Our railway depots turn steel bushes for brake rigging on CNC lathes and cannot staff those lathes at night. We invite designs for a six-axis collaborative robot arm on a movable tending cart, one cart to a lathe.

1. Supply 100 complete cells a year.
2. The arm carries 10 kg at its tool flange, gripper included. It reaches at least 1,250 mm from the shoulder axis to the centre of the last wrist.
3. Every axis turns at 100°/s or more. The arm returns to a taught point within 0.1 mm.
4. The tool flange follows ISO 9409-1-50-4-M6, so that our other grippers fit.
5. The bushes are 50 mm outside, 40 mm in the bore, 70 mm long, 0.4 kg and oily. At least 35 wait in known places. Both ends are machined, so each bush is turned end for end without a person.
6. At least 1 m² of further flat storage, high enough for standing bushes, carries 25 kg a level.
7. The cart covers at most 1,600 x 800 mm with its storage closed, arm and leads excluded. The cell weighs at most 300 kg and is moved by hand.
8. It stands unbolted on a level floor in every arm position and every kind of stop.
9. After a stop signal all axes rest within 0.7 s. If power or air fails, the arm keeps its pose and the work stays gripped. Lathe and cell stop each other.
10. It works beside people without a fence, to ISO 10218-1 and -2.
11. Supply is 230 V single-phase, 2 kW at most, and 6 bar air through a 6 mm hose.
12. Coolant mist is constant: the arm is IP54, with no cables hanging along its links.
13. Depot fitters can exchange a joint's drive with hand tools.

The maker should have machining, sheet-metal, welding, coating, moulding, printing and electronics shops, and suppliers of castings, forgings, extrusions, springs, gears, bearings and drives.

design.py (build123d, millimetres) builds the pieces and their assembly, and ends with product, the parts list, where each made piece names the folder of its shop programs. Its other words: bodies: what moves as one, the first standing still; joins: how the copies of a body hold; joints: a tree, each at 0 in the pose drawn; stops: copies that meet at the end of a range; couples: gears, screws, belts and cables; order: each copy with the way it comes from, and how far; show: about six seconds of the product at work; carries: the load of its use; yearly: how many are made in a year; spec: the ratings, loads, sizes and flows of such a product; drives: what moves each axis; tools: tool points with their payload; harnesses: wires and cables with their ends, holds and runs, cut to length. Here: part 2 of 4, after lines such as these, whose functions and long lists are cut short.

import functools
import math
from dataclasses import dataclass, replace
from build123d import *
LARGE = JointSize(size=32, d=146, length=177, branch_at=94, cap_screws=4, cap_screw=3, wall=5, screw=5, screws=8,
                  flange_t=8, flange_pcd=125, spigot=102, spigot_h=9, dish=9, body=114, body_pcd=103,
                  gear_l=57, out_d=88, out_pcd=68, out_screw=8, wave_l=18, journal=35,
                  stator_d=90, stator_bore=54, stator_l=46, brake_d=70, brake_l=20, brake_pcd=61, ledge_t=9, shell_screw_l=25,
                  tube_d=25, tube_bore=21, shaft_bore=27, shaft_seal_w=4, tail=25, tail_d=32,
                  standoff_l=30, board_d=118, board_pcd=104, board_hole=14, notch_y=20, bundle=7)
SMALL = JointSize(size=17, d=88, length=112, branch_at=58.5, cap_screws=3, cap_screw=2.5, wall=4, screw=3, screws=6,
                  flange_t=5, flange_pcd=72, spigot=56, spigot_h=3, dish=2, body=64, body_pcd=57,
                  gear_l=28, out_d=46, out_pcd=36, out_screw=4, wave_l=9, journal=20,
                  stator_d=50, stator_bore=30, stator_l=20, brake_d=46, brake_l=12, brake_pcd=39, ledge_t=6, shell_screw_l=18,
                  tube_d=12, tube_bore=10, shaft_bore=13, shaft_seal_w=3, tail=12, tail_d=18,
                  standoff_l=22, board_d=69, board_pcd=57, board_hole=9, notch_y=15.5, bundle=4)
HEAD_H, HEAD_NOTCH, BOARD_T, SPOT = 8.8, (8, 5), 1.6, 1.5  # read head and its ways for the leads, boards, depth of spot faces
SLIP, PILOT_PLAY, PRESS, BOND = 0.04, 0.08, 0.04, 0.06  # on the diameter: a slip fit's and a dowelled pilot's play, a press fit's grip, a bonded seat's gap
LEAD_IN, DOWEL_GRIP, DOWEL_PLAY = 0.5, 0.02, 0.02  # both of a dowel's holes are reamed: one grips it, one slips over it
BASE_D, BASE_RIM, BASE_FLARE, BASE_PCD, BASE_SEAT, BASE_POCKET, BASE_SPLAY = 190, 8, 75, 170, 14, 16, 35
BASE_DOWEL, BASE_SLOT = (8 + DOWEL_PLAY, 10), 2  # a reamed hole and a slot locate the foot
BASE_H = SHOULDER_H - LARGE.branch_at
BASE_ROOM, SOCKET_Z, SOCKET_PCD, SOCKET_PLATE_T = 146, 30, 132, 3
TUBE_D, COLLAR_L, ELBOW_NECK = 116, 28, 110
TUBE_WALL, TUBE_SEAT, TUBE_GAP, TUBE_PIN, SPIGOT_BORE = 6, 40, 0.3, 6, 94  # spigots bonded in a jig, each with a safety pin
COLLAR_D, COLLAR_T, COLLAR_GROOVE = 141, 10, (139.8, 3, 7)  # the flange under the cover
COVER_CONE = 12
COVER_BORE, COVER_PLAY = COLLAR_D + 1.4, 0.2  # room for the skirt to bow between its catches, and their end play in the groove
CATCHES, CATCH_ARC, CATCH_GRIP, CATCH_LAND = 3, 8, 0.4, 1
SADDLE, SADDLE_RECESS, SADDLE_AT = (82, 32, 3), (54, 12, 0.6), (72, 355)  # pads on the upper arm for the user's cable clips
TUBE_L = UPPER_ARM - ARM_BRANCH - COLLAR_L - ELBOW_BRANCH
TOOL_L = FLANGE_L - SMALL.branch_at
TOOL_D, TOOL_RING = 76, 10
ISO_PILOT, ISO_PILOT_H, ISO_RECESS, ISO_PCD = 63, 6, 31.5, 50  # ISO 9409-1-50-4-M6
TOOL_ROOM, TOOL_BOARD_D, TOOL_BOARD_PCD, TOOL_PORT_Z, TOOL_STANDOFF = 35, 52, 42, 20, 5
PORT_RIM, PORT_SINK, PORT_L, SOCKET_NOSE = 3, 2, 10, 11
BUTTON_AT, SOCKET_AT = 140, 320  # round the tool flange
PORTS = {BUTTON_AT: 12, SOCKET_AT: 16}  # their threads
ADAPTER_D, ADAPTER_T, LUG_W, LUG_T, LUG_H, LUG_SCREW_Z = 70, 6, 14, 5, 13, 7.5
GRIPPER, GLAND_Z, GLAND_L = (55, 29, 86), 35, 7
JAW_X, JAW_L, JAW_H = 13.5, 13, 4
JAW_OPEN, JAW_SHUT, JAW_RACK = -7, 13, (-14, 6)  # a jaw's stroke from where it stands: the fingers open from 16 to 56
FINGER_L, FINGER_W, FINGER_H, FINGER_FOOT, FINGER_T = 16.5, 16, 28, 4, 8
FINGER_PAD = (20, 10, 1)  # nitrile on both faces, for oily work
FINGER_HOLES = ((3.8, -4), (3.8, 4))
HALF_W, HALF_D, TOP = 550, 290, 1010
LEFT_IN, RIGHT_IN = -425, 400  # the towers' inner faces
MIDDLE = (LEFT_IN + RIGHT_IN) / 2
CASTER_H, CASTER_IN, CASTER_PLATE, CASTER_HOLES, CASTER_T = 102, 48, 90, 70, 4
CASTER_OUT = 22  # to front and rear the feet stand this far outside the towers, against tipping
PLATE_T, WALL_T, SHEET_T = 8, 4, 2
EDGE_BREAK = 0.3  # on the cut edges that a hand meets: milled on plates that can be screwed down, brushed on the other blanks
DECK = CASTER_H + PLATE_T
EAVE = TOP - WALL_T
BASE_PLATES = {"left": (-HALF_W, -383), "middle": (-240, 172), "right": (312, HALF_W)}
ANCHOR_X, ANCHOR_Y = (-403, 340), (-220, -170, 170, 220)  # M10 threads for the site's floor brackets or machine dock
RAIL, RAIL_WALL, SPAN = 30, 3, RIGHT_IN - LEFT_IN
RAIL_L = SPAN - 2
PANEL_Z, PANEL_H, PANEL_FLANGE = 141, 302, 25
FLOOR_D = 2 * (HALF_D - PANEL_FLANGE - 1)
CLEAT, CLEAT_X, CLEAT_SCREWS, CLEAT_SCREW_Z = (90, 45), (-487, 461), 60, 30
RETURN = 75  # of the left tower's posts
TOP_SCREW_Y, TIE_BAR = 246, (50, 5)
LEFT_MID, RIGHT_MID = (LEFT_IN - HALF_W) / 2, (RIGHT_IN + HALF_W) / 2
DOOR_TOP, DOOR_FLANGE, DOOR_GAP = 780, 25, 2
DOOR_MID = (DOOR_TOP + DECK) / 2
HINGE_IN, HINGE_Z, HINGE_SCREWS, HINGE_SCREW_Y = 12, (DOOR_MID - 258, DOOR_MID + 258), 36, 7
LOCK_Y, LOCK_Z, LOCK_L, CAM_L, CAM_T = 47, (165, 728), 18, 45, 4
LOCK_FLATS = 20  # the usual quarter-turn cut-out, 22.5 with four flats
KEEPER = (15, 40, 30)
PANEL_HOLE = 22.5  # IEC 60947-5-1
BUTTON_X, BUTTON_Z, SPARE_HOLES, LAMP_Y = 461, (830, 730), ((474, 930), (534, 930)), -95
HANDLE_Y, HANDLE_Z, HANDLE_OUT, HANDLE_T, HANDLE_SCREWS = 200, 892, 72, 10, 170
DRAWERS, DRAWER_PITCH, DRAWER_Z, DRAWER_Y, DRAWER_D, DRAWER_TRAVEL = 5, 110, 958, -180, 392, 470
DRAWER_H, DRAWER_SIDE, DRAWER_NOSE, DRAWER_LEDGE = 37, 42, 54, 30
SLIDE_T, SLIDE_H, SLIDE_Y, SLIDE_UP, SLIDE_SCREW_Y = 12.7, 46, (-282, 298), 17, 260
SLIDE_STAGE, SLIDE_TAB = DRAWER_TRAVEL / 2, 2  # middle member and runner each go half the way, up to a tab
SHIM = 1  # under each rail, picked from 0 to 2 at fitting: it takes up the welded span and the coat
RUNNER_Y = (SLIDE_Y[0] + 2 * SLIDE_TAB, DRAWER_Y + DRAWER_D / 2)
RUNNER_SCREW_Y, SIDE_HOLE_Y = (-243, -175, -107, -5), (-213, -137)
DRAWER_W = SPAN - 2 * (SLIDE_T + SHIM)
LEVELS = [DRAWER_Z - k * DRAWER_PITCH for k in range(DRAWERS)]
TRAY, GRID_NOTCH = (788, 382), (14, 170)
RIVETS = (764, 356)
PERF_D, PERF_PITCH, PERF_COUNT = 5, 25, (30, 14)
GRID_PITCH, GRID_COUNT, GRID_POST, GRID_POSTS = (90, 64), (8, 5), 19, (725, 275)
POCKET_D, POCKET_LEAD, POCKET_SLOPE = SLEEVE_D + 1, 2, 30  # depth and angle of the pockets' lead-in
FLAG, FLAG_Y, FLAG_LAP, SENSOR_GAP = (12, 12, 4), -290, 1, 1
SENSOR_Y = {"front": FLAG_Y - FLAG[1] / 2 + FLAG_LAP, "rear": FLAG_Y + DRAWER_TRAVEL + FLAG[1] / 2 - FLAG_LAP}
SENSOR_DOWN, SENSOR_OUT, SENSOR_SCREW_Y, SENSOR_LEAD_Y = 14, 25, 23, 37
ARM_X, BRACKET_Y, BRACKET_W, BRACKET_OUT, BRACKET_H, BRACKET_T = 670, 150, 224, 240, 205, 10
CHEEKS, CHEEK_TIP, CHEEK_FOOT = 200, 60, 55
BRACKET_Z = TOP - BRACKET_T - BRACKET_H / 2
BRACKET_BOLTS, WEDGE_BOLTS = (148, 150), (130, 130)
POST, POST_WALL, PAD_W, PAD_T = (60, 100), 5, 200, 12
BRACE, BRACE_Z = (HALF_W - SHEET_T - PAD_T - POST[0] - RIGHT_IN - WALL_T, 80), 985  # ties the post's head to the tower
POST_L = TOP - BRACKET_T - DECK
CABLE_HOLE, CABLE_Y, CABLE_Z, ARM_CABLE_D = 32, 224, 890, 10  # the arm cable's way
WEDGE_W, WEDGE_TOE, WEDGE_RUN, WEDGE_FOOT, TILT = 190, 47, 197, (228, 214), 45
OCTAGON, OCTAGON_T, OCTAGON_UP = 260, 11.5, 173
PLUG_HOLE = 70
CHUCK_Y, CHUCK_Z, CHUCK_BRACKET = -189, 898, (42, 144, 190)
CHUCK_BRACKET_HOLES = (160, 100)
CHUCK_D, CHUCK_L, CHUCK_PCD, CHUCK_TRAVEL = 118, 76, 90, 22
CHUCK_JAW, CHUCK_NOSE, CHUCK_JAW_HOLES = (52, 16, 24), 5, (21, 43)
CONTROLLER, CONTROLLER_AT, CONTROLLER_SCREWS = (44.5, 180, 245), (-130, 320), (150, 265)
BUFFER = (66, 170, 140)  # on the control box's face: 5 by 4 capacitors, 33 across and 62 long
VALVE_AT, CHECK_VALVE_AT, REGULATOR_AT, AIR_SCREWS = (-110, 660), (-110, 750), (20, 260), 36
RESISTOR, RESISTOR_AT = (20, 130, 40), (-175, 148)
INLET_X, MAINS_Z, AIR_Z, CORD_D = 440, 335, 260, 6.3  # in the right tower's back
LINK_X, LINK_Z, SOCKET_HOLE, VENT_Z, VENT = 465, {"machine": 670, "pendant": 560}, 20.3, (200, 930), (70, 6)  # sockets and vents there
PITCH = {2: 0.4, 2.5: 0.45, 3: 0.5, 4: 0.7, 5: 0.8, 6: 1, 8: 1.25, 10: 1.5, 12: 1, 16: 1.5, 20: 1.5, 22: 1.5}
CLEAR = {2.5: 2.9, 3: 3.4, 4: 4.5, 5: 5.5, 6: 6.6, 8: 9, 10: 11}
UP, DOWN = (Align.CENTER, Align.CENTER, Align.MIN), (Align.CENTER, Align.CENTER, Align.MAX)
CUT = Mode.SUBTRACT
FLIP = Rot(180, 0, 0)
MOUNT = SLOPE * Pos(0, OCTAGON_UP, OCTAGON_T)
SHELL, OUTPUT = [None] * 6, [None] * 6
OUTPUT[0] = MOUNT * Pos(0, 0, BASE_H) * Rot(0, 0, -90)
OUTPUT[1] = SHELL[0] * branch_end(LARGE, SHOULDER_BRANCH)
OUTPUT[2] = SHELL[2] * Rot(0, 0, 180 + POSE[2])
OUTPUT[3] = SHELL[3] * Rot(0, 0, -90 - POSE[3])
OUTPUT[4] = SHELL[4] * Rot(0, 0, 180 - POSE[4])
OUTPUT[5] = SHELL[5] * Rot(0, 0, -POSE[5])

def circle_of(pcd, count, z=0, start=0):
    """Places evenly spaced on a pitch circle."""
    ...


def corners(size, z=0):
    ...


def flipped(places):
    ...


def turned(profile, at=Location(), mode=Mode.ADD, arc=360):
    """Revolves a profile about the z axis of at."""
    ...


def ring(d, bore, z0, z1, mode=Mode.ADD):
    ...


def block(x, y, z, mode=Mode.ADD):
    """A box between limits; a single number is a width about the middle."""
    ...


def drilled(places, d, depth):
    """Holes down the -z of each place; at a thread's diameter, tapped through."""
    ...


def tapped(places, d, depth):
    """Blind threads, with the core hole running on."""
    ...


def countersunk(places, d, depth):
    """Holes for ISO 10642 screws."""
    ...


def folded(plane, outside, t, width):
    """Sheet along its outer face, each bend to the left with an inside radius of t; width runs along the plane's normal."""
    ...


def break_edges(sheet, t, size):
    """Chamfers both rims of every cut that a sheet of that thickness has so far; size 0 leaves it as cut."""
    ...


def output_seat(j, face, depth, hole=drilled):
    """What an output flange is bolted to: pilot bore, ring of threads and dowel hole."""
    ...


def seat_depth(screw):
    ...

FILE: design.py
def make_collar_cover():
    """Snaps over the collar's flange by three catches, ramped both ways; slid up the tube, it bares the screws."""
    (_, z0, z1), bore, neck, skirt = COLLAR_GROOVE, COVER_BORE, TUBE_D + 0.6, COLLAR_L - COVER_CONE
    tip, crest = COLLAR_D - 2 * CATCH_GRIP, z1 - COVER_PLAY - CATCH_GRIP
    heel = crest + (bore - tip) / 2
    with BuildPart() as cover:
        turned([(bore, 0), (LARGE.d, 0), (LARGE.d, skirt), (neck + 2, COLLAR_L), (neck, COLLAR_L), (neck, COLLAR_L - 2), (bore, skirt - 1)])
        for catch in circle_of(0, CATCHES, 0, 180 - CATCH_ARC / 2):
            turned([(bore, z0), (bore + 1, z0), (bore + 1, heel), (bore, heel), (tip, crest), (tip, crest - CATCH_LAND)], catch, arc=CATCH_ARC)
    return cover.part


def make_saddle():
    length, width, height = SADDLE
    with BuildPart() as saddle:
        for z, less in ((-height, 0), (height + 1, 10)):
            with BuildSketch(Plane.XY.offset(z)):
                RectangleRounded(length + 4 - 2 * less, width - less, 3)
        loft()
        with Locations(facing("+X", 0, 0, -TUBE_D / 2)):
            Cylinder(TUBE_D / 2 + height, 2 * length, mode=Mode.INTERSECT)
            Cylinder(TUBE_D / 2, 2 * length, mode=CUT)
        with BuildSketch(Plane.XY.offset(height)):
            RectangleRounded(*SADDLE_RECESS[:2], 2)
        extrude(amount=-SADDLE_RECESS[2], mode=CUT)
        countersunk([Pos(0, 0, height - SADDLE_RECESS[2])], 3, 2 * height)
    return saddle.part


SADDLES = [Pos(-TUBE_D / 2, 0, z) * Rot(0, -90, 0) for z in SADDLE_AT]
TUBE_PINS = [Pos(TUBE_D / 2, 0, z) * Rot(0, 90, 0) for z in (TUBE_SEAT / 2, TUBE_L - TUBE_SEAT / 2)]


def make_upper_arm_tube():
    with BuildPart() as tube:
        ring(TUBE_D, TUBE_D - 2 * TUBE_WALL, 0, TUBE_L)
        drilled(TUBE_PINS, TUBE_PIN - DOWEL_GRIP, TUBE_WALL + 2)
        drilled(SADDLES, 3, TUBE_WALL + 2)
    return tube.part


def base_profile():
    neck = BASE_H - seat_depth(LARGE.screw)
    return [(BASE_ROOM, 0, 1), (BASE_D, 0, 1), (BASE_D, BASE_RIM), (LARGE.d, BASE_FLARE), (LARGE.d, BASE_H), (LARGE.spigot, BASE_H, LEAD_IN),
            (LARGE.spigot, neck), (LARGE.body, neck), (LARGE.body, SOCKET_Z), (BASE_ROOM, SOCKET_Z)]


def base_pockets():
    """Each bolt pocket is a V, rounded about its bolt: the bolt, and a point beyond the rim along each flank."""
    return [[tuple((bolt * step).position)[:2] for step in (Location(), *(Rot(0, 0, side * BASE_SPLAY) * Pos(1.5 * BASE_POCKET, 0) for side in (-1, 1)))]
            for bolt in circle_of(BASE_PCD, 4, 0, 45)]


def make_base():
    with BuildPart() as base:
        turned(base_profile())
        with BuildSketch(Plane.XY.offset(BASE_SEAT)):
            for pocket in base_pockets():
                Polygon(*pocket, align=None)
            offset(amount=BASE_POCKET / 2)
        extrude(amount=BASE_H, mode=CUT)
        drilled(circle_of(BASE_PCD, 4, BASE_SEAT, 45), CLEAR[8], BASE_SEAT)
        drilled([Pos(BASE_PCD / 2, 0) * FLIP], *BASE_DOWEL)
        with BuildSketch():
            with Locations((-BASE_PCD / 2, 0)):
                SlotCenterToCenter(BASE_SLOT, BASE_DOWEL[0])
        extrude(amount=BASE_DOWEL[1], mode=CUT)
        tapped(flipped(circle_of(SOCKET_PCD, 3, SOCKET_Z)), 4, 9)
        output_seat(LARGE, MOUNT.inverse() * OUTPUT[0], seat_depth(LARGE.screw), tapped)
    return base.part


def make_socket_plate():
    with BuildPart() as plate:
        ring(BASE_ROOM - 1, SOCKET_HOLE, 0, SOCKET_PLATE_T)
        drilled(circle_of(SOCKET_PCD, 3, SOCKET_PLATE_T), CLEAR[4], SOCKET_PLATE_T)
    return plate.part


def make_base_socket():
    """M17 receptacle: mouth down, M20 neck up through its plate."""
    with BuildPart() as socket:
        turned([(0, -16), (17, -16), (17, -3), (26, -3), (26, 0), (20, 0), (20, 9), (0, 9)])
    return socket.part


# ---------------------------------------------------------------- tool end
def tool_port(angle):
    return Rot(0, 0, angle) * Pos(TOOL_D / 2 - PORT_SINK, 0, -TOOL_PORT_Z) * Rot(0, 90, 0)


def tool_flange_profile():
    z = ISO_PILOT_H - TOOL_L
    return [(0, z), (ISO_RECESS, z), (ISO_RECESS, -TOOL_L, LEAD_IN), (ISO_PILOT - SLIP, -TOOL_L, LEAD_IN), (ISO_PILOT - SLIP, z), (TOOL_D, z, 1.5),
            (TOOL_D, -TOOL_RING), (SMALL.d, -TOOL_RING, 1.5), (SMALL.d, 0), (SMALL.spigot, 0, LEAD_IN), (SMALL.spigot, -TOOL_ROOM), (0, -TOOL_ROOM)]


def make_tool_flange():
    with BuildPart() as flange:
        turned(tool_flange_profile())
        output_seat(SMALL, Location(), 6.5, tapped)
        tapped(flipped(circle_of(ISO_PCD, 4, -TOOL_L, 45)), 6, 7.6)
        drilled([Pos(ISO_PCD / 2, 0, -TOOL_L) * FLIP], 6, 7)
        tapped(circle_of(TOOL_BOARD_PCD, 2, -TOOL_ROOM, 90), 3, 6)
        for angle, d in PORTS.items():
            drilled([tool_port(angle) * Pos(0, 0, PORT_SINK)], d + PORT_RIM + 0.5, PORT_SINK)
            drilled([tool_port(angle)], d, PORT_L)
    return flange.part


def make_tool_board():
    with BuildPart() as board:
        Cylinder(TOOL_BOARD_D / 2, BOARD_T, align=UP)
        drilled(circle_of(TOOL_BOARD_PCD, 2, BOARD_T, 90), 3.2, BOARD_T)
    return board.part


def make_tool_button():
    with BuildPart() as button:
        turned([(0, -11), (12, -11), (12, 0), (15, 0), (15, 2, 0.5), (10, 2), (10, 1.4), (0, 1.4)])
    return button.part


def make_tool_socket():
    """IEC 61076-2-101: the plug's M12 x 1 screw enters 9 deep round the insert; M16 x 1.5 into the flange."""
    d = PORTS[SOCKET_AT]
    with BuildPart() as socket:
        turned([(0, -8), (d, -8), (d, 0), (d + PORT_RIM, 0), (d + PORT_RIM, 3, 0.5), (15, 3), (15, SOCKET_NOSE, 0.5), (0, SOCKET_NOSE)])
        ring(12, 8.2, SOCKET_NOSE - 9, SOCKET_NOSE, CUT)
    return socket.part


def adapter_profile(boss=0):
    """boss: the height of the stub from which the lugs are milled."""
    stub = [(44, ADAPTER_T), (44, ADAPTER_T + boss)] if boss else []
    return [(0, 0), (ISO_PILOT, 0), (ISO_PILOT, 0.5 - ISO_PILOT_H, LEAD_IN), (ADAPTER_D, 0.5 - ISO_PILOT_H, LEAD_IN), (ADAPTER_D, ADAPTER_T, LEAD_IN), *stub, (0, ADAPTER_T + boss)]


LUG_SCREWS = [Rot(0, 0, a) * Pos(0, GRIPPER[1] / 2 + LUG_T, ADAPTER_T + LUG_SCREW_Z) * Rot(-90, 0, 0) for a in (0, 180)]


def make_adapter():
    with BuildPart() as adapter:
        turned(adapter_profile())
        for side in (-1, 1):
            block(LUG_W, (side * GRIPPER[1] / 2, side * (GRIPPER[1] / 2 + LUG_T)), (ADAPTER_T, ADAPTER_T + LUG_H))
        countersunk(circle_of(ISO_PCD, 4, ADAPTER_T, 45), 6, ADAPTER_T)
        drilled([Pos(ISO_PCD / 2, 0, ADAPTER_T)], 6 - DOWEL_GRIP, ADAPTER_T)
        drilled(LUG_SCREWS, CLEAR[4], LUG_T)
    return adapter.part


def make_gripper_body():
    w, t, h = GRIPPER
    with BuildPart() as body:
        Box(w, t - SLIP, h, align=UP)
        chamfer(body.edges().filter_by(Axis.Z), 2)
        turned([(0, 0), (9, 0), (6, GLAND_L), (0, GLAND_L)], facing("-X", -w / 2, 0, GLAND_Z))
        block(w, FINGER_W + 0.1, (h - 3.05, h), CUT)
        for side in (-1, 1):
            way = (side * (JAW_X - JAW_SHUT + JAW_RACK[0]), side * (JAW_X - JAW_OPEN + JAW_RACK[1]))
            block(way, (side * 1.95, side * (FINGER_W / 2 + 2.05)), (h - 7.05, h - 2.95), CUT)
            block(22, (side * (t / 2 - 0.6), side * t), (LUG_H + 3, h - 12), CUT)
            face = Pos(0, side * t / 2, 0) * Rot(-90 * side, 0, 0)
            drilled([Pos(0, 0, LUG_SCREW_Z) * face], 4, 8)
            drilled([Pos(x, 0, z) * face for x in (-20, 20) for z in (22, 34, 58)], 3.4, 5)
    return body.part


def make_gripper_jaw():
    with BuildPart() as jaw:
        block((0, JAW_L), FINGER_W, (-JAW_H - 3, 0))
        block(JAW_RACK, (2, FINGER_W / 2 + 2), (-JAW_H - 7, -JAW_H - 3))
        drilled([Pos(*at) for at in FINGER_HOLES], 3, 7)
    return jaw.part


def make_finger():
    """Grips a sleeve from inside its bore, or across its outside to turn it round."""
    with BuildPart() as finger:
        block((0, FINGER_L), FINGER_W, (0, FINGER_H))
        chamfer(finger.edges().filter_by(Axis.Z).group_by(Axis.X)[-1], 3)
        block((0, FINGER_L - FINGER_T), FINGER_W, (FINGER_FOOT, FINGER_H), CUT)
        drilled([Pos(*at, FINGER_FOOT) for at in FINGER_HOLES], CLEAR[3], FINGER_FOOT)
    return finger.part


def make_finger_pad():
    with BuildPart() as pad:
        Box(*FINGER_PAD, align=UP)
    return pad.part


# ---------------------------------------------------------------- the cart's base
def facing(way, x, y, z):
    """A place whose z points along +X, -X, +Y or -Y."""
    return Pos(x, y, z) * {"+X": Rot(0, 90, 0), "-X": Rot(0, -90, 0), "+Y": Rot(-90, 0, 0), "-Y": Rot(90, 0, 0)}[way]


ENDS = ((-1, "-Y"), (1, "+Y"))  # front and rear
TOWERS = ((LEFT_IN, 1, "+X"), (RIGHT_IN, -1, "-X"))  # each inner face, and the way to the drawers
CASTERS = [Pos(sx * (HALF_W - CASTER_IN), sy * (HALF_D + CASTER_OUT)) * Rot(0, 0, 90 + 90 * sy) for sx in (-1, 1) for sy in (-1, 1)]
CASTER_SCREWS = [caster * place * FLIP for caster in CASTERS for place in corners((CASTER_HOLES,) * 2, CASTER_H - CASTER_T)]
FOOT_SCREWS = [facing(way, x + dx * CLEAT_SCREWS / 2, s * HALF_D, DECK + CLEAT_SCREW_Z) for x in CLEAT_X for s, way in ENDS for dx in (-1, 1)]
SLIDE_HOLES = [facing(way, x, y, z + SLIDE_UP) for z in LEVELS for x, _, way in TOWERS for y in (-SLIDE_SCREW_Y, SLIDE_SCREW_Y)]
HANDLE_HOLES = [facing("+X", WALL_T - HALF_W, s * HANDLE_Y, HANDLE_Z + dz * HANDLE_SCREWS / 2) for s, _ in ENDS for dz in (-1, 1)]
SENSOR_PLACES = [Pos(RIGHT_IN, y, z - SENSOR_DOWN) for y in SENSOR_Y.values() for z in LEVELS]
SENSOR_HOLES = [place * facing("-X", 0, SENSOR_SCREW_Y, 0) for place in SENSOR_PLACES]
BAY = RIGHT_IN + WALL_T  # the wall that carries the electrics
CONTROLLER_PLACE, RESISTOR_PLACE = Pos(BAY, *CONTROLLER_AT), Pos(BAY, *RESISTOR_AT)
AIR_UNITS = VALVE_PLACE, REGULATOR_PLACE, CHECK_VALVE_PLACE = [Pos(BAY, *at) for at in (VALVE_AT, REGULATOR_AT, CHECK_VALVE_AT)]
EARTH = facing("+X", BAY, -105, 495)
CONTROLLER_HOLES = [facing("+X", 0, 0, 0) * place for place in corners(CONTROLLER_SCREWS[::-1])]
RESISTOR_HOLES = [facing("+X", 0, s * (RESISTOR[1] / 2 + 7), -10) for s, _ in ENDS]
BOX_HOLES = [*(CONTROLLER_PLACE * hole for hole in CONTROLLER_HOLES), *(RESISTOR_PLACE * hole for hole in RESISTOR_HOLES)]
LINK_SOCKETS = {name: facing("-Y", LINK_X, HALF_D, z) for name, z in LINK_Z.items()}
AIR_HOLES = [facing("+X", 0, y, 0) for y in (-AIR_SCREWS / 2, AIR_SCREWS / 2)]
BRACKET_HOLES = [facing("+X", 0, 0, 0) * place for place in corners(BRACKET_BOLTS[::-1])]
BRACKET = Pos(HALF_W, BRACKET_Y, BRACKET_Z)
CABLE_WAY = facing("+X", 0, CABLE_Y - BRACKET_Y, CABLE_Z - BRACKET_Z)
WEDGE_HOLES = corners(WEDGE_BOLTS, BRACKET_T)
BRACKET_DOWELS = [facing("+X", 0, 0, s * BRACKET_BOLTS[1] / 2) for s in (-1, 1)]
WEDGE_DOWELS = circle_of(WEDGE_BOLTS[0], 2, BRACKET_T)
DOWEL_SLOT = 2  # in bracket and wedge the second dowel goes into a slot that points at the first
WEDGE_CABLE = (0, 55)


def make_base_plate(side, broken=EDGE_BREAK):
    """The outer two run on past the towers and carry the feet."""
    x0, x1 = BASE_PLATES[side]
    deep = HALF_D if side == "middle" else HALF_D + CASTER_OUT + CASTER_IN
    with BuildPart() as plate:
        block((0, x1 - x0), 2 * deep, (0, PLATE_T))
        if side != "middle":
            fillet(plate.edges().filter_by(Axis.Z), 8)
        break_edges(plate, PLATE_T, broken)
        if holes := [Pos(p.position.X - x0, p.position.Y, PLATE_T) for p in CASTER_SCREWS if x0 < p.position.X < x1]:
            drilled(holes, 8, PLATE_T)
            drilled([Pos(x - x0, y, PLATE_T) for x in ANCHOR_X if x0 < x < x1 for y in ANCHOR_Y], 10, PLATE_T)
    return plate.part


def make_box_tube(size, wall, length):
    with BuildPart() as tube:
        with BuildSketch():
            RectangleRounded(*size, 1.5 * wall)
            RectangleRounded(size[0] - 2 * wall, size[1] - 2 * wall, 0.5 * wall, mode=CUT)
        extrude(amount=length)
    return tube.part


def make_base_rail():
    return make_box_tube((RAIL, RAIL), RAIL_WALL, RAIL_L)


def make_post():
    """Takes the arm's moment down to the base"""
    return make_box_tube(POST, POST_WALL, POST_L)


def make_post_brace():
    with BuildPart() as brace:
        block((0, BRACE[0]), BRACE[1], (0, PLATE_T))
    return brace.part


def dowel_slot(place):
    with BuildSketch(Plane(place)) as slot:
        SlotCenterToCenter(DOWEL_SLOT, 8 + DOWEL_PLAY)
    extrude(slot.sketch, -BRACKET_T, mode=CUT)


def bracket_holes(place, d, dowel, depth, dowels=2):
    drilled([place * hole for hole in BRACKET_DOWELS[:dowels]], dowel, depth)
    drilled([place * hole for hole in BRACKET_HOLES], d, depth)
    drilled([place * CABLE_WAY], CABLE_HOLE, depth)


def make_post_pad():
    with BuildPart() as pad:
        block((-PAD_T, 0), PAD_W, BRACKET_H)
        bracket_holes(Location(), 10, 8 - DOWEL_GRIP, PAD_T)
    return pad.part


def make_floor():
    with BuildPart() as floor:
        Box(RAIL_L, FLOOR_D, SHEET_T, align=UP)
    return floor.part


def make_cleat():
    with BuildPart() as cleat:
        block(CLEAT[0], PLATE_T, (0, CLEAT[1]))
        block(52, PLATE_T, (0, 4), CUT)  # clear of a caster screw's tip
        drilled([facing("-Y", x, -PLATE_T / 2, CLEAT_SCREW_Z) for x in (-CLEAT_SCREWS / 2, CLEAT_SCREWS / 2)], 6, PLATE_T)
    return cleat.part


def make_keeper():
    """A door shuts against its outer face; a lock's cam goes behind it."""
    with BuildPart() as keeper:
        block((-KEEPER[0], 0), KEEPER[1], (0, KEEPER[2]))
    return keeper.part


WHEEL_X, WHEEL_Z, WHEEL_D = -56, 35, 63


def make_caster_frame():
    with BuildPart() as frame:
        with BuildSketch(Plane.XY.offset(CASTER_H - CASTER_T)):
            RectangleRounded(CASTER_PLATE, CASTER_PLATE, 10)
        extrude(amount=CASTER_T)
        turned([(0, 21), (80, 21, 2), (80, 86, 6), (64, 86), (64, CASTER_H - CASTER_T), (0, CASTER_H - CASTER_T)])
        with BuildSketch(Plane.XZ):
            with Locations((WHEEL_X, WHEEL_Z)):
                Circle(20)
            Polygon((WHEEL_X - 19, WHEEL_Z + 5), (-20, WHEEL_Z), (-20, 84), (-42, 84), align=None)
        extrude(amount=21, both=True)
        drilled([facing("+Y", WHEEL_X, 15, WHEEL_Z)], WHEEL_D + 3, 30)
        with BuildSketch(Plane.YZ.offset(14)):
            with Locations((0, 58)):
                SlotOverall(76, 24)
        extrude(amount=30, mode=CUT)
        drilled(corners((CASTER_HOLES,) * 2, CASTER_H), CLEAR[8], CASTER_T)
        with Locations(facing("+Y", WHEEL_X, 0, WHEEL_Z)):
            Cylinder(6, 32)
    return frame.part


def make_caster_foot():
    with BuildPart() as foot:
        turned([(0, 0), (55, 0, 2), (55, 21), (0, 21)])
    return foot.part


def make_caster_lever():
    """The ratchet that lowers the foot."""
    with BuildPart() as lever:
        block((14, 38), 24, (50, 66))
        turned([(0, 38), (20, 38), (20, 72, 1), (6, 72), (6, 66), (0, 66)], facing("+X", 0, 0, 58))
        drilled([Pos(x, 0, 68) for x in (45, 55, 65)], 4, 4)
    return lever.part


# ---------------------------------------------------------------- towers, panels and doors
def tower_holes():
    drilled(FOOT_SCREWS, CLEAR[6], WALL_T)
    drilled(SLIDE_HOLES, 4, WALL_T)


def make_left_tower():
    y = HALF_D - RETURN
    with BuildPart() as tower:
        folded(Plane.XY.offset(DECK), [(LEFT_IN, y), (LEFT_IN, HALF_D), (-HALF_W, HALF_D), (-HALF_W, -HALF_D), (LEFT_IN, -HALF_D), (LEFT_IN, -y)], WALL_T, EAVE - DECK)
        tower_holes()
        drilled(HANDLE_HOLES, CLEAR[5], WALL_T)
    return tower.part


def make_right_tower(broken=EDGE_BREAK):
    with BuildPart() as tower:
        folded(Plane.XY.offset(DECK), [(HALF_W, HALF_D), (RIGHT_IN, HALF_D), (RIGHT_IN, -HALF_D), (HALF_W, -HALF_D)], WALL_T, EAVE - DECK)
        block((HALF_W - DOOR_FLANGE - 3, HALF_W), 2 * HALF_D, (DECK, DOOR_TOP), CUT)
        with BuildSketch(*(Plane(facing("+Y", LINK_X, HALF_D, z)) for z in VENT_Z)):  # vents
            with GridLocations(0, 2 * VENT[1], 1, 5):
                SlotOverall(*VENT)
        extrude(amount=-WALL_T, mode=CUT)
        break_edges(tower, WALL_T, broken)
        tower_holes()
        drilled([facing("-Y", BUTTON_X, -HALF_D, z) for z in BUTTON_Z], PANEL_HOLE, WALL_T)
        drilled([facing("-Y", x, -HALF_D, z) for x, z in SPARE_HOLES], CLEAR[6], WALL_T)
        # for sensors, control box, air units, mains, air and sockets
        drilled(SENSOR_HOLES + BOX_HOLES, 4, WALL_T * 2)
        drilled([unit * hole for unit in AIR_UNITS for hole in AIR_HOLES] + [EARTH], 4, WALL_T)
        drilled([place * facing("-X", 0, SENSOR_LEAD_Y, 0) for place in SENSOR_PLACES], 7, WALL_T)
        drilled([facing("+Y", INLET_X, HALF_D, z) for z in (MAINS_Z, AIR_Z)], 16.3, WALL_T)
        drilled(flipped(LINK_SOCKETS.values()), SOCKET_HOLE, WALL_T)
    return tower.part


def make_side_panel(broken=EDGE_BREAK):
    """Closes the right tower above its doors."""
    with BuildPart() as panel:
        block((-SHEET_T, 0), 2 * (HALF_D - WALL_T), (DOOR_TOP, EAVE))
        break_edges(panel, SHEET_T, broken)
        bracket_holes(Pos(0, BRACKET_Y, BRACKET_Z), CLEAR[10], CLEAR[10], SHEET_T)
        drilled([facing("+X", 0, CHUCK_Y, CHUCK_Z)], 50, SHEET_T)  # for the chuck's hoses
    return panel.part


def make_tie_bar(length):
    with BuildPart() as bar:
        Box(length, *TIE_BAR, align=DOWN)
        drilled([Location()], 3, TIE_BAR[1])
    return bar.part


def make_left_tie_bar():
    return make_tie_bar(HALF_W + LEFT_IN - 2 * WALL_T)


def make_right_tie_bar():
    return make_tie_bar(HALF_W - RIGHT_IN - WALL_T - SHEET_T)


TOP_SCREWS = [Pos(x, s * TOP_SCREW_Y, TOP) for x in (LEFT_MID, RIGHT_MID + (WALL_T - SHEET_T) / 2) for s, _ in ENDS]


def make_left_top(broken=EDGE_BREAK):
    with BuildPart() as top:
        Box(HALF_W + LEFT_IN, 2 * HALF_D, WALL_T, align=DOWN)
        break_edges(top, WALL_T, broken)
        countersunk([Pos(-LEFT_MID, 0, -TOP) * place for place in TOP_SCREWS[:2]], 3, WALL_T)
    return top.part


def make_right_top(broken=EDGE_BREAK):
    with BuildPart() as top:
        Box(HALF_W - RIGHT_IN, 2 * HALF_D, WALL_T, align=DOWN)
        break_edges(top, WALL_T, broken)
        countersunk([Pos(-RIGHT_MID, 0, -TOP) * place for place in TOP_SCREWS[2:]], 3, WALL_T)
        drilled([Pos(0, LAMP_Y)], PANEL_HOLE, WALL_T)
    return top.part


def make_lower_panel(broken=EDGE_BREAK):
    x, t = SPAN / 2, SHEET_T
    flat = (SPAN - 4 * t, (0, t), (0, PANEL_H - 2 * t))  # between the folds
    with BuildPart() as sides:
        folded(Plane.XY, [(-x, PANEL_FLANGE), (-x, 0), (x, 0), (x, PANEL_FLANGE)], t, PANEL_H - 2 * t)
        break_edges(sides, t, broken)
        block(*flat, CUT)
    with BuildPart() as top:
        folded(Plane.YZ.offset(2 * t - x), [(PANEL_FLANGE, PANEL_H), (0, PANEL_H), (0, 0)], t, flat[0])
        break_edges(top, t, broken)
        block(*flat, CUT)
    with BuildPart() as panel:
        block(*flat)
        if broken:
            chamfer(panel.edges().filter_by(Axis.X).group_by(Axis.Z)[0], broken)
        add([sides.part, top.part])
    return panel.part


def make_door(locks=(), broken=EDGE_BREAK):
    """Its hinges are at +y; the front door is the same tray upside down, without the locks' holes."""
    half = (DOOR_TOP - DECK) / 2 - DOOR_GAP
    with BuildPart() as door:
        folded(Plane.XY.offset(-half), [(-DOOR_FLANGE, DOOR_GAP / 2), (0, DOOR_GAP / 2), (0, HALF_D), (-DOOR_FLANGE, HALF_D)], SHEET_T, 2 * half)
        break_edges(door, SHEET_T, broken)
        drilled([facing("+X", 0, HALF_D - HINGE_IN - HINGE_SCREW_Y, z - DOOR_MID + s * HINGE_SCREWS / 2) for z in HINGE_Z for s in (-1, 1)], CLEAR[5], SHEET_T)
        if locks:
            with BuildSketch(*(Plane(facing("+X", 0, LOCK_Y, z - DOOR_MID)) for z in locks)):
                Circle(PANEL_HOLE / 2)
                Rectangle(LOCK_FLATS + 0.3, LOCK_FLATS + 0.3, mode=Mode.INTERSECT)
            extrude(amount=-SHEET_T, mode=CUT)
    return door.part


def make_door_lip():
    """On the front door; the rear door shuts over it"""
    with BuildPart() as lip:
        block((-SHEET_T, 0), 24, 400)
    return lip.part


HINGES = [Pos(HALF_W - HINGE_IN, s * (HALF_D - HINGE_IN), z) * Rot(90 + 90 * s, 0, 0) for s, _ in ENDS for z in HINGE_Z]
HINGE_HOLES = [facing("+X", HINGE_IN - SHEET_T, HINGE_SCREW_Y, s * HINGE_SCREWS / 2) for s in (-1, 1)]
LOCKS = [facing("+X", HALF_W, LOCK_Y, z) * Rot(0, 0, 90) for z in LOCK_Z]  # open; a quarter turn takes each cam behind its keeper


def make_hinge_arm():
    """The frame's half of a concealed hinge; the door's flange stops on its heel at 90 degrees."""
    heel, foot = SHEET_T - HINGE_IN, WALL_T - HINGE_IN
    with BuildPart() as arm:
        with BuildSketch():
            Polygon((3, 0), (3, 25), (-27, 25), (-27, foot + 4), (-45, foot + 4), (-45, foot), (-21, foot), (-21, 20), (heel, 20), (heel, 7), (-3, 0), align=None)
            Circle(4.5)
            Circle(2.55, mode=CUT)
        extrude(amount=8, both=True)
    return arm.part


def make_hinge_leaf():
    with BuildPart() as leaf:
        block((5, HINGE_IN - SHEET_T), (-4, 14), 52)
        for z in ((-13, -8.1), (8.1, 13)):
            ring(9, 0, *z)
            block((0, 6), 8, z)
        Cylinder(2.5, 20)
        drilled(HINGE_HOLES, 5, 5)
    return leaf.part


def make_lock_housing():
    with BuildPart() as housing:
        turned([(14.1, 0.1 - LOCK_L), (22, 0.1 - LOCK_L), (22, 0), (28, 0), (28, 4, 1), (18.2, 4), (18.2, 0), (14.1, 0)])
        with PolarLocations(LOCK_FLATS / 2 + 1, 4):
            Box(2, LOCK_FLATS, LOCK_L, align=DOWN, mode=CUT)
        with BuildSketch(Plane.XY.offset(-LOCK_L)):  # the quarter turn of the insert's lug
            Circle(9.3)
            with Locations((-2, -2)):
                Rectangle(12, 12, align=Align.MIN, mode=Mode.INTERSECT)
        extrude(amount=4.2, mode=CUT)
    return housing.part


def make_lock_insert():
    with BuildPart() as insert:
        turned([(0, -LOCK_L), (14, -LOCK_L), (14, 0), (18, 0), (18, 3.5), (0, 3.5)])
        block(8, 8, (0.3 - LOCK_L - CAM_T, -LOCK_L))
        block((0, 8.8), 4, (-LOCK_L, 4 - LOCK_L))
        block(12, 2.5, (1, 4), CUT)
        drilled([Pos(0, 0, -LOCK_L - CAM_T) * FLIP], 6, 12)
    return insert.part


def make_lock_cam():
    with BuildPart() as cam:
        with BuildSketch():
            with Locations((CAM_L / 2 - 5, 0)):
                RectangleRounded(CAM_L + 10, 19, 6)
            Rectangle(8.1, 8.1, mode=CUT)
        extrude(amount=-CAM_T)
    return cam.part


def make_handle():
    with BuildPart() as handle:
        with BuildSketch(Plane.XZ):
            Polygon((0, 106), (-HANDLE_OUT, 52), (-HANDLE_OUT, -52), (0, -106), (0, -72), (-34, -47), (12 - HANDLE_OUT, -47),
                    (12 - HANDLE_OUT, 47), (-34, 47), (0, 72), align=None)
            fillet(vertices().filter_by(lambda v: v.X < -1), 4)
        extrude(amount=HANDLE_T / 2, both=True)
        tapped([facing("+X", 0, 0, s * HANDLE_SCREWS / 2) for s in (-1, 1)], 5, 11)
    return handle.part


# ---------------------------------------------------------------- drawers
DRAWER_PLACES = [Pos(MIDDLE, DRAWER_Y, z) for z in LEVELS]
SLIDES = [Pos(x + s * SHIM, 0, z + SLIDE_UP) * Rot(0, 90 - 90 * s, 0) for z in LEVELS for x, s, _ in TOWERS]
RUNNER_HOLES = [facing(way, -s * (DRAWER_W / 2 - SHEET_T), y - DRAWER_Y, SLIDE_UP) for _, s, way in TOWERS for y in RUNNER_SCREW_Y]
TRAY_TOP = DRAWER_PLACES[0] * Pos(0, 0, 2 * SHEET_T)
POCKETS = [Pos((i - (GRID_COUNT[0] - 1) / 2) * GRID_PITCH[0], (k - (GRID_COUNT[1] - 1) / 2) * GRID_PITCH[1]) for i in range(GRID_COUNT[0]) for k in range(GRID_COUNT[1])]
SLIDE_WEB = 1.5

def make_drawer_frame(broken=EDGE_BREAK):
    x, y, t = DRAWER_W / 2, DRAWER_D / 2, SHEET_T
    flat = (DRAWER_W - 4 * t, DRAWER_D - 4 * t, (0, t))  # between the folds
    with BuildPart() as sides:
        folded(Plane.XZ.offset(2 * t - y), [(-x, DRAWER_SIDE), (-x, 0), (x, 0), (x, DRAWER_SIDE)], t, flat[1])
        block(DRAWER_W, (-y, DRAWER_NOSE - y), (DRAWER_H, DRAWER_SIDE), CUT)
        break_edges(sides, t, broken)
        block(*flat, CUT)
    with BuildPart() as ends:
        folded(Plane.YZ.offset(2 * t - x), [(-y, DRAWER_H), (-y, 0), (y, 0), (y, DRAWER_H)], t, flat[0])
        break_edges(ends, t, broken)
        block(*flat, CUT)
    with BuildPart() as frame:
        block(*flat)
        with BuildSketch():
            with GridLocations(x - DRAWER_LEDGE / 2, 0, 2, 1):
                RectangleRounded(x - 1.5 * DRAWER_LEDGE, DRAWER_D - 2 * DRAWER_LEDGE, 25)
        extrude(amount=t, mode=CUT)
        if broken:
            chamfer([edge for face in frame.faces() for window in face.inner_wires() for edge in window.edges()], broken)
        add([sides.part, ends.part])
        drilled(RUNNER_HOLES, CLEAR[4], t)
        drilled([facing("+X", x, 24 - y, 20)], CLEAR[4], DRAWER_W)
        drilled([facing("+X", x, at - DRAWER_Y, SLIDE_UP - 2) for at in SIDE_HOLE_Y], CLEAR[6], DRAWER_W)
        drilled(corners(RIVETS, t), 4.2, t)
    return frame.part


def make_drawer_flag():
    with BuildPart() as flag:
        Box(*FLAG, align=DOWN)
    return flag.part


def make_drawer_floor():
    with BuildPart() as floor:
        with BuildSketch():
            holes = [(p, PERF_D) for p in GridLocations(PERF_PITCH, PERF_PITCH, *PERF_COUNT).local_locations] + [(p, 4.2) for p in corners(RIVETS)]
            add(Face(Wire.make_rect(*TRAY), [p * Wire.make_circle(d / 2) for p, d in holes]))
        extrude(amount=SHEET_T, clean=False)
    return floor.part


def make_grid_plate():
    with BuildPart() as plate:
        with BuildSketch():
            RectangleRounded(*TRAY, 3)
            with Locations(*POCKETS):
                Circle(POCKET_D / 2, mode=CUT)
            with GridLocations(TRAY[0], 0, 2, 1):  # for the fingers that lift it out
                RectangleRounded(2 * GRID_NOTCH[0], GRID_NOTCH[1], 6, mode=CUT)
        extrude(amount=WALL_T)
        with Locations(*(Pos(0, 0, WALL_T) * pocket for pocket in POCKETS)):
            Cone(POCKET_D / 2, POCKET_D / 2 + POCKET_LEAD * math.tan(math.radians(POCKET_SLOPE)), POCKET_LEAD, align=DOWN, mode=CUT)
        drilled(corners(GRID_POSTS, WALL_T), 4, WALL_T)
    return plate.part


def make_slide_rail():
    """Outer member of the telescopic slide: a channel, open at the rear, with a tab at each end of the middle member's way."""
    y, stop = (SLIDE_Y[0] + SLIDE_TAB, SLIDE_Y[1]), RUNNER_Y[0] + SLIDE_STAGE
    with BuildPart() as rail:
        block((0, 11), SLIDE_Y, SLIDE_H)
        block((SLIDE_WEB, 9.5), y, SLIDE_H - 2 * SLIDE_WEB, CUT)
        block((9, 11), y, 36, CUT)
        block((0, 3.8), (stop, stop + SLIDE_TAB), (6, 12))
        drilled([facing("+X", SLIDE_WEB, s * SLIDE_SCREW_Y, 0) for s, _ in ENDS], CLEAR[4], SLIDE_WEB)
    return rail.part


def make_slide_middle():
    y, stop = (SLIDE_Y[0] + SLIDE_TAB, SLIDE_Y[1] - 12), RUNNER_Y[1] + SLIDE_STAGE
    with BuildPart() as member:
        block((4, 11.5), y, 35)
        block((SLIDE_WEB + 0.1, 9.4), y, SLIDE_H - 2 * SLIDE_WEB - 0.1)
        block((0, 4), y, 35, CUT)
        block((5.5, 10.3), (RUNNER_Y[0], y[1]), 31, CUT)
        block((10, 11.5), (RUNNER_Y[0], y[1]), 26.2, CUT)
        block((2, 4), (y[0], RUNNER_Y[0]), (6, 12))
        block((5.5, 10), (stop, stop + SLIDE_TAB), (6, 12))
        drilled([facing("+X", SLIDE_T, s * SLIDE_SCREW_Y, 0) for s, _ in ENDS], 10, SLIDE_T)
    return member.part


def make_slide_runner():
    with BuildPart() as runner:
        block((5.6, 10.2), RUNNER_Y, 30.9)
        block((10, SLIDE_T), RUNNER_Y, 26)
        block((0, 8), RUNNER_Y, 24, CUT)
        drilled([facing("+X", SLIDE_T, at, 0) for at in RUNNER_SCREW_Y], 4, SLIDE_T)
        drilled([facing("+X", SLIDE_T, -SLIDE_SCREW_Y, 0)], 10, SLIDE_T)
    return runner.part


SENSOR_T, SENSOR_BOSS = 8, 10


def make_drawer_sensor():
    """Its 4 mm face looks up at the drawer's flag, and the ledge is out of its range; its socket stands through the wall."""
    with BuildPart() as sensor:
        block((-SENSOR_T, 0), (-5, SENSOR_LEAD_Y + 8), 10)
        block((-SENSOR_OUT - 4, 0), 10, 10)
        with Locations((-SENSOR_OUT, 0)):
            Cylinder(2, SENSOR_DOWN - FLAG[2] - SENSOR_GAP, align=UP)
        with Locations(facing("+X", 0, SENSOR_LEAD_Y, 0)):
            Cylinder(3.25, SENSOR_BOSS, align=UP)
        drilled([facing("+X", 0, SENSOR_SCREW_Y, 0)], CLEAR[4], SENSOR_T)
    return sensor.part


# ---------------------------------------------------------------- bracket, wedge and chuck
def make_bracket_back(slot=True):
    with BuildPart() as back:
        block((0, BRACKET_T), BRACKET_W, BRACKET_H)
        bracket_holes(Pos(BRACKET_T, 0), CLEAR[10], 8 + DOWEL_PLAY, BRACKET_T, dowels=1)
        if slot:
            dowel_slot(Pos(BRACKET_T, 0) * BRACKET_DOWELS[1])
    return back.part


def make_cheek():
    top, tip = BRACKET_H / 2, BRACKET_OUT - 2
    with BuildPart() as cheek:
        with BuildSketch(Plane.XZ):
            Polygon((BRACKET_T, -top), (BRACKET_T + CHEEK_FOOT, -top), (tip, top - CHEEK_TIP), (tip, top), (BRACKET_T, top), align=None)
            with Locations((85, top - 72), (203, top - 72)):
                Circle(4.25, mode=CUT)
        extrude(amount=PLATE_T / 2, both=True)
    return cheek.part


def make_shelf():
    with BuildPart() as shelf:
        Box(BRACKET_OUT, BRACKET_W, BRACKET_T, align=UP)
        fillet(shelf.edges().filter_by(Axis.Z).group_by(Axis.X)[-1], 5)
        drilled(WEDGE_HOLES, CLEAR[10], BRACKET_T)
        drilled(WEDGE_DOWELS, 8 - DOWEL_GRIP, BRACKET_T)
        drilled([Pos(*WEDGE_CABLE, BRACKET_T)], 50, BRACKET_T)
    return shelf.part


def make_wedge_foot(slot=True):
    with BuildPart() as foot:
        with Locations((0, WEDGE_TOE + WEDGE_RUN / 2 - BRACKET_Y)):
            Box(*WEDGE_FOOT, BRACKET_T, align=UP)
        fillet(foot.edges().filter_by(Axis.Z), 5)
        drilled(WEDGE_HOLES, 10, BRACKET_T)
        drilled(WEDGE_DOWELS[:1], 8 + DOWEL_PLAY, BRACKET_T)
        if slot:
            dowel_slot(WEDGE_DOWELS[1])
        drilled([Pos(*WEDGE_CABLE, BRACKET_T)], 50, BRACKET_T)
    return foot.part


def make_wedge_gusset():
    with BuildPart() as gusset:
        with BuildSketch(Plane.YZ):
            Polygon((3, 0), (WEDGE_RUN, 0), (WEDGE_RUN, WEDGE_RUN - 3), (WEDGE_RUN - 3, WEDGE_RUN - 3), (3, 3), align=None)
        extrude(amount=PLATE_T / 2, both=True)
    return gusset.part


def make_wedge_slope():
    with BuildPart() as slope:
        block(WEDGE_W - 2 * PLATE_T, (PLATE_T, 270), (-PLATE_T, 0))
        drilled([Pos(0, OCTAGON_UP)], PLUG_HOLE + 30, PLATE_T)
        drilled([Pos(0, OCTAGON_UP) * place for place in circle_of(BASE_PCD, 4, 0, 45)], 12, PLATE_T)
    return slope.part


def make_octagon(stock=0, broken=EDGE_BREAK):
    """stock: what is ground off its top after welding."""
    with BuildPart() as plate:
        with BuildSketch(Plane.XY.offset(stock)):
            RegularPolygon(OCTAGON / 2, 8, major_radius=False)
            fillet(vertices(), 8)
        extrude(amount=-OCTAGON_T - stock)
        break_edges(plate, OCTAGON_T + stock, broken)
        drilled([Pos(0, 0, stock)], PLUG_HOLE, OCTAGON_T + stock)
        drilled(circle_of(BASE_PCD, 4, 0, 45), 8, OCTAGON_T)
        drilled(circle_of(BASE_PCD, 2), 8 - DOWEL_GRIP, OCTAGON_T)
    return plate.part


def make_chuck_bracket():
    out, w, h = CHUCK_BRACKET
    with BuildPart() as bracket:
        folded(Plane.XY.offset(-h / 2), [(0, -w / 2), (out, -w / 2), (out, w / 2), (0, w / 2)], WALL_T, h)
        drilled([facing("+X", out, 0, 0)], CHUCK_PCD + 12, WALL_T)
        drilled([facing("+X", out, 0, 0) * place for place in corners(CHUCK_BRACKET_HOLES)], CLEAR[6], WALL_T)
    return bracket.part


def make_chuck_flange():
    with BuildPart() as flange:
        ring(CHUCK_D + 4, 50, -PLATE_T, 0)
        drilled(circle_of(CHUCK_PCD, 3, 0, 60), 8, PLATE_T)
    return flange.part


CHUCK_GRIP = 22  # under its screws' heads


def make_chuck_body():
    r, w = CHUCK_D / 2, CHUCK_JAW[1] + 0.1
    with BuildPart() as way:
        block((9, r), w, (CHUCK_L - 14.05, CHUCK_L))
        block((9, r), w + 8, (CHUCK_L - 14.05, CHUCK_L - 6.95))
        block((10, 24 + CHUCK_TRAVEL), w, (CHUCK_L - 20.2, CHUCK_L - 14))
    with BuildPart() as body:
        turned([(0, 0), (CHUCK_D, 0), (CHUCK_D, CHUCK_L, 1), (0, CHUCK_L)])
        with PolarLocations(0, 3):
            add(way.part, mode=CUT)
        drilled(circle_of(CHUCK_D - 2, 6, CHUCK_L, 30), 8, CHUCK_L)  # switch grooves
        drilled(circle_of(CHUCK_PCD, 3, CHUCK_L, 60), CLEAR[8], CHUCK_L)
        drilled(circle_of(CHUCK_PCD, 3, CHUCK_L, 60), 14.5, CHUCK_L - CHUCK_GRIP)
    return body.part


def make_chuck_slide():
    w = CHUCK_JAW[1]
    with BuildPart() as slide:
        block((10, 57), w, (-16, 0))
        block((10, 57), w + 8, (-16, -9))
        block((10, 24), w, (-22, -16))
        drilled([Pos(x, 0) for x in CHUCK_JAW_HOLES], 6, 12)
    return slide.part


def make_chuck_jaw():
    length, w, h = CHUCK_JAW
    with BuildPart() as jaw:
        block((CHUCK_NOSE, CHUCK_NOSE + length), w, (0, h))
        chamfer(jaw.edges().filter_by(Axis.Z).group_by(Axis.X)[0], 4)
        drilled([Pos(x, 0, h) for x in CHUCK_JAW_HOLES], CLEAR[6], h)
        drilled([Pos(x, 0, h) for x in CHUCK_JAW_HOLES], 11, 8)
    return jaw.part


# ---------------------------------------------------------------- electric and air units
def make_button():
    with BuildPart() as button:
        turned([(0, -42), (20, -42), (20, -16), (22, -16), (22, 0), (32, 0), (32, 4, 1.5), (22, 4), (22, 7, 1.5), (0, 7)])
    return button.part


def make_lamp_base():
    with BuildPart() as base:
        turned([(0, -16), (22, -16), (22, 0), (68, 0), (68, 29), (66, 30), (68, 31), (68, 54), (0, 54)])
    return base.part


def make_lamp_dome():
    with BuildPart() as dome:
        Sphere(34, 0, 90, align=UP)
        Sphere(32, 0, 90, align=UP, mode=CUT)
    return dome.part


def make_control_box():
    t, w, h = CONTROLLER
    with BuildPart() as box:
        block((0, t), w, h)
        block((0, SHEET_T), w, h + 40)
        block((0, t + BUFFER[0]), *BUFFER[1:])
        drilled([Pos(SHEET_T, 0) * hole for hole in CONTROLLER_HOLES], CLEAR[4], SHEET_T)
    return box.part


def make_brake_resistor():
    t, length, h = RESISTOR
    with BuildPart() as resistor:
        block((0, t), length, h)
        block((0, SHEET_T), length + 28, h)
        drilled([Pos(SHEET_T, 0) * hole for hole in RESISTOR_HOLES], CLEAR[4], SHEET_T)
    return resistor.part


AIR_GRIP = 21
GAUGE_PORT = facing("+Y", AIR_GRIP / 2, 28, 0)  # of the check valve, on the chuck's side of the clamping line


def make_valve():
    with BuildPart() as valve:
        block((0, AIR_GRIP), 64, 32)
        block((2, 20), 128, 22)
        drilled([Pos(AIR_GRIP, 0) * hole for hole in AIR_HOLES], CLEAR[4], AIR_GRIP)
    return valve.part


def make_check_valve():
    """Shuts the air in on both sides of the chuck's piston, until the other line is fed"""
    with BuildPart() as valve:
        block((0, AIR_GRIP), 2 * GAUGE_PORT.position.Y, 32)
        drilled([Pos(AIR_GRIP, 0) * hole for hole in AIR_HOLES], CLEAR[4], AIR_GRIP)
        drilled([GAUGE_PORT], 5, 6)
    return valve.part


def make_pressure_switch():
    with BuildPart() as switch:
        turned([(0, -5), (5, -5), (5, 0), (16, 0, 1), (16, 34, 1), (0, 34)])
    return switch.part


def make_regulator():
    with BuildPart() as unit:
        block((0, AIR_GRIP), 48, 36)
        turned([(0, -95), (26, -95, 6), (26, 18), (22, 18), (22, 55, 2), (0, 55)], Pos(16, 0))
        drilled([Pos(AIR_GRIP, 0) * hole for hole in AIR_HOLES], CLEAR[4], AIR_GRIP)
    return unit.part


def make_bulkhead(bore):
    """M16 wall fitting: the mains cord's gland, the air inlet."""
    with BuildPart() as fitting:
        with BuildSketch():
            RegularPolygon(9.5, 6, major_radius=False)
        extrude(amount=4)
        turned([(0, -9), (16, -9), (16, 22, 2), (0, 22)])
        drilled([Pos(0, 0, 22)], bore, 31)
    return fitting.part


def make_cable_grommet():
    """Split plug that grips the arm cable and closes the bay."""
    deep = BRACKET_T + SHEET_T + PAD_T
    with BuildPart() as grommet:
        turned([(ARM_CABLE_D, 3), (CABLE_HOLE + 6, 3), (CABLE_HOLE + 6, 0), (CABLE_HOLE + 0.6, 0), (CABLE_HOLE + 0.6, -deep, 1), (ARM_CABLE_D, -deep)])
    return grommet.part


def make_tie_mount():
    with BuildPart() as mount:
        Box(20, 20, 1.5, align=UP)
        Box(10, 8, 5, align=UP)
        block(5.5, 8, (1.5, 3.5), CUT)
    return mount.part


# ---------------------------------------------------------------- what a joint is made of
def thread(d, place, length, male=False):
    """A bought unit's thread, down the -z of place."""
    return {"male": male, "d": d, "pitch": PITCH[d], "from": tuple(place.position), "to": tuple((place * Pos(0, 0, -length)).position)}


def made(name, material, finish, **more):
    return {"folder": name.lower().replace(" ", "_"), "material": material, "finish": finish, **more}


def unit(name, finish, grams, material="steel", **more):
    return {"bought": name, "finish": finish, "material": material, "grams": grams, **more}


# The arm's socket head screws are class 12.9; all its screws take medium thread locker, its bolting faces flange sealant
ALLOY, CASTING, STEEL, TOUGH = "aluminium 6061-T6", "aluminium A356", "mild steel S235", "alloy steel 42CrMo4"
WHITE, GREY, BLACK, PALE = "#ddd7d2 paint", "#555555 paint", "#2a2a29 paint", "#b6b5a0 paint"
# By gear size: ratio; rated and peak N m at the joint; degrees a second; the motor's rated and peak N m and rated amps; the brake's N m
DRIVE = {32: (120, 178, 400, 120, 3.5, 9.6, 17, 3.2), 25: (100, 87, 200, 180, 1.75, 5, 10.5, 2), 17: (100, 24, 54, 180, 0.5, 1.4, 3.3, 0.5)}
# The gear sets the rated torque, at 2000 rpm. Its kind, and its limits for a cycle's mean torque and for repeated peaks, to which the drives keep;
# 10 kg at full reach asks 262 N m of J2 and 117 of J3, over the rating and under both limits
GEARS = {32: ("high-torque cup", 281, 459), 25: ("high-torque cup", 140, 204), 17: ("short cup", 39, 54)}
# Seconds: all axes come to rest from full speed; the safety relays cut the feeds
STOP_RAMP, STOP_DELAY = 0.55, 0.8
# Grams of the gear's output, case and wave generator, of stator and rotor, of the brake's body and disc
GRAMS = {32: (1250, 1400, 550, 1170, 340, 480, 70), 25: (520, 680, 230, 490, 125, 290, 45), 17: (210, 270, 70, 150, 40, 120, 20)}
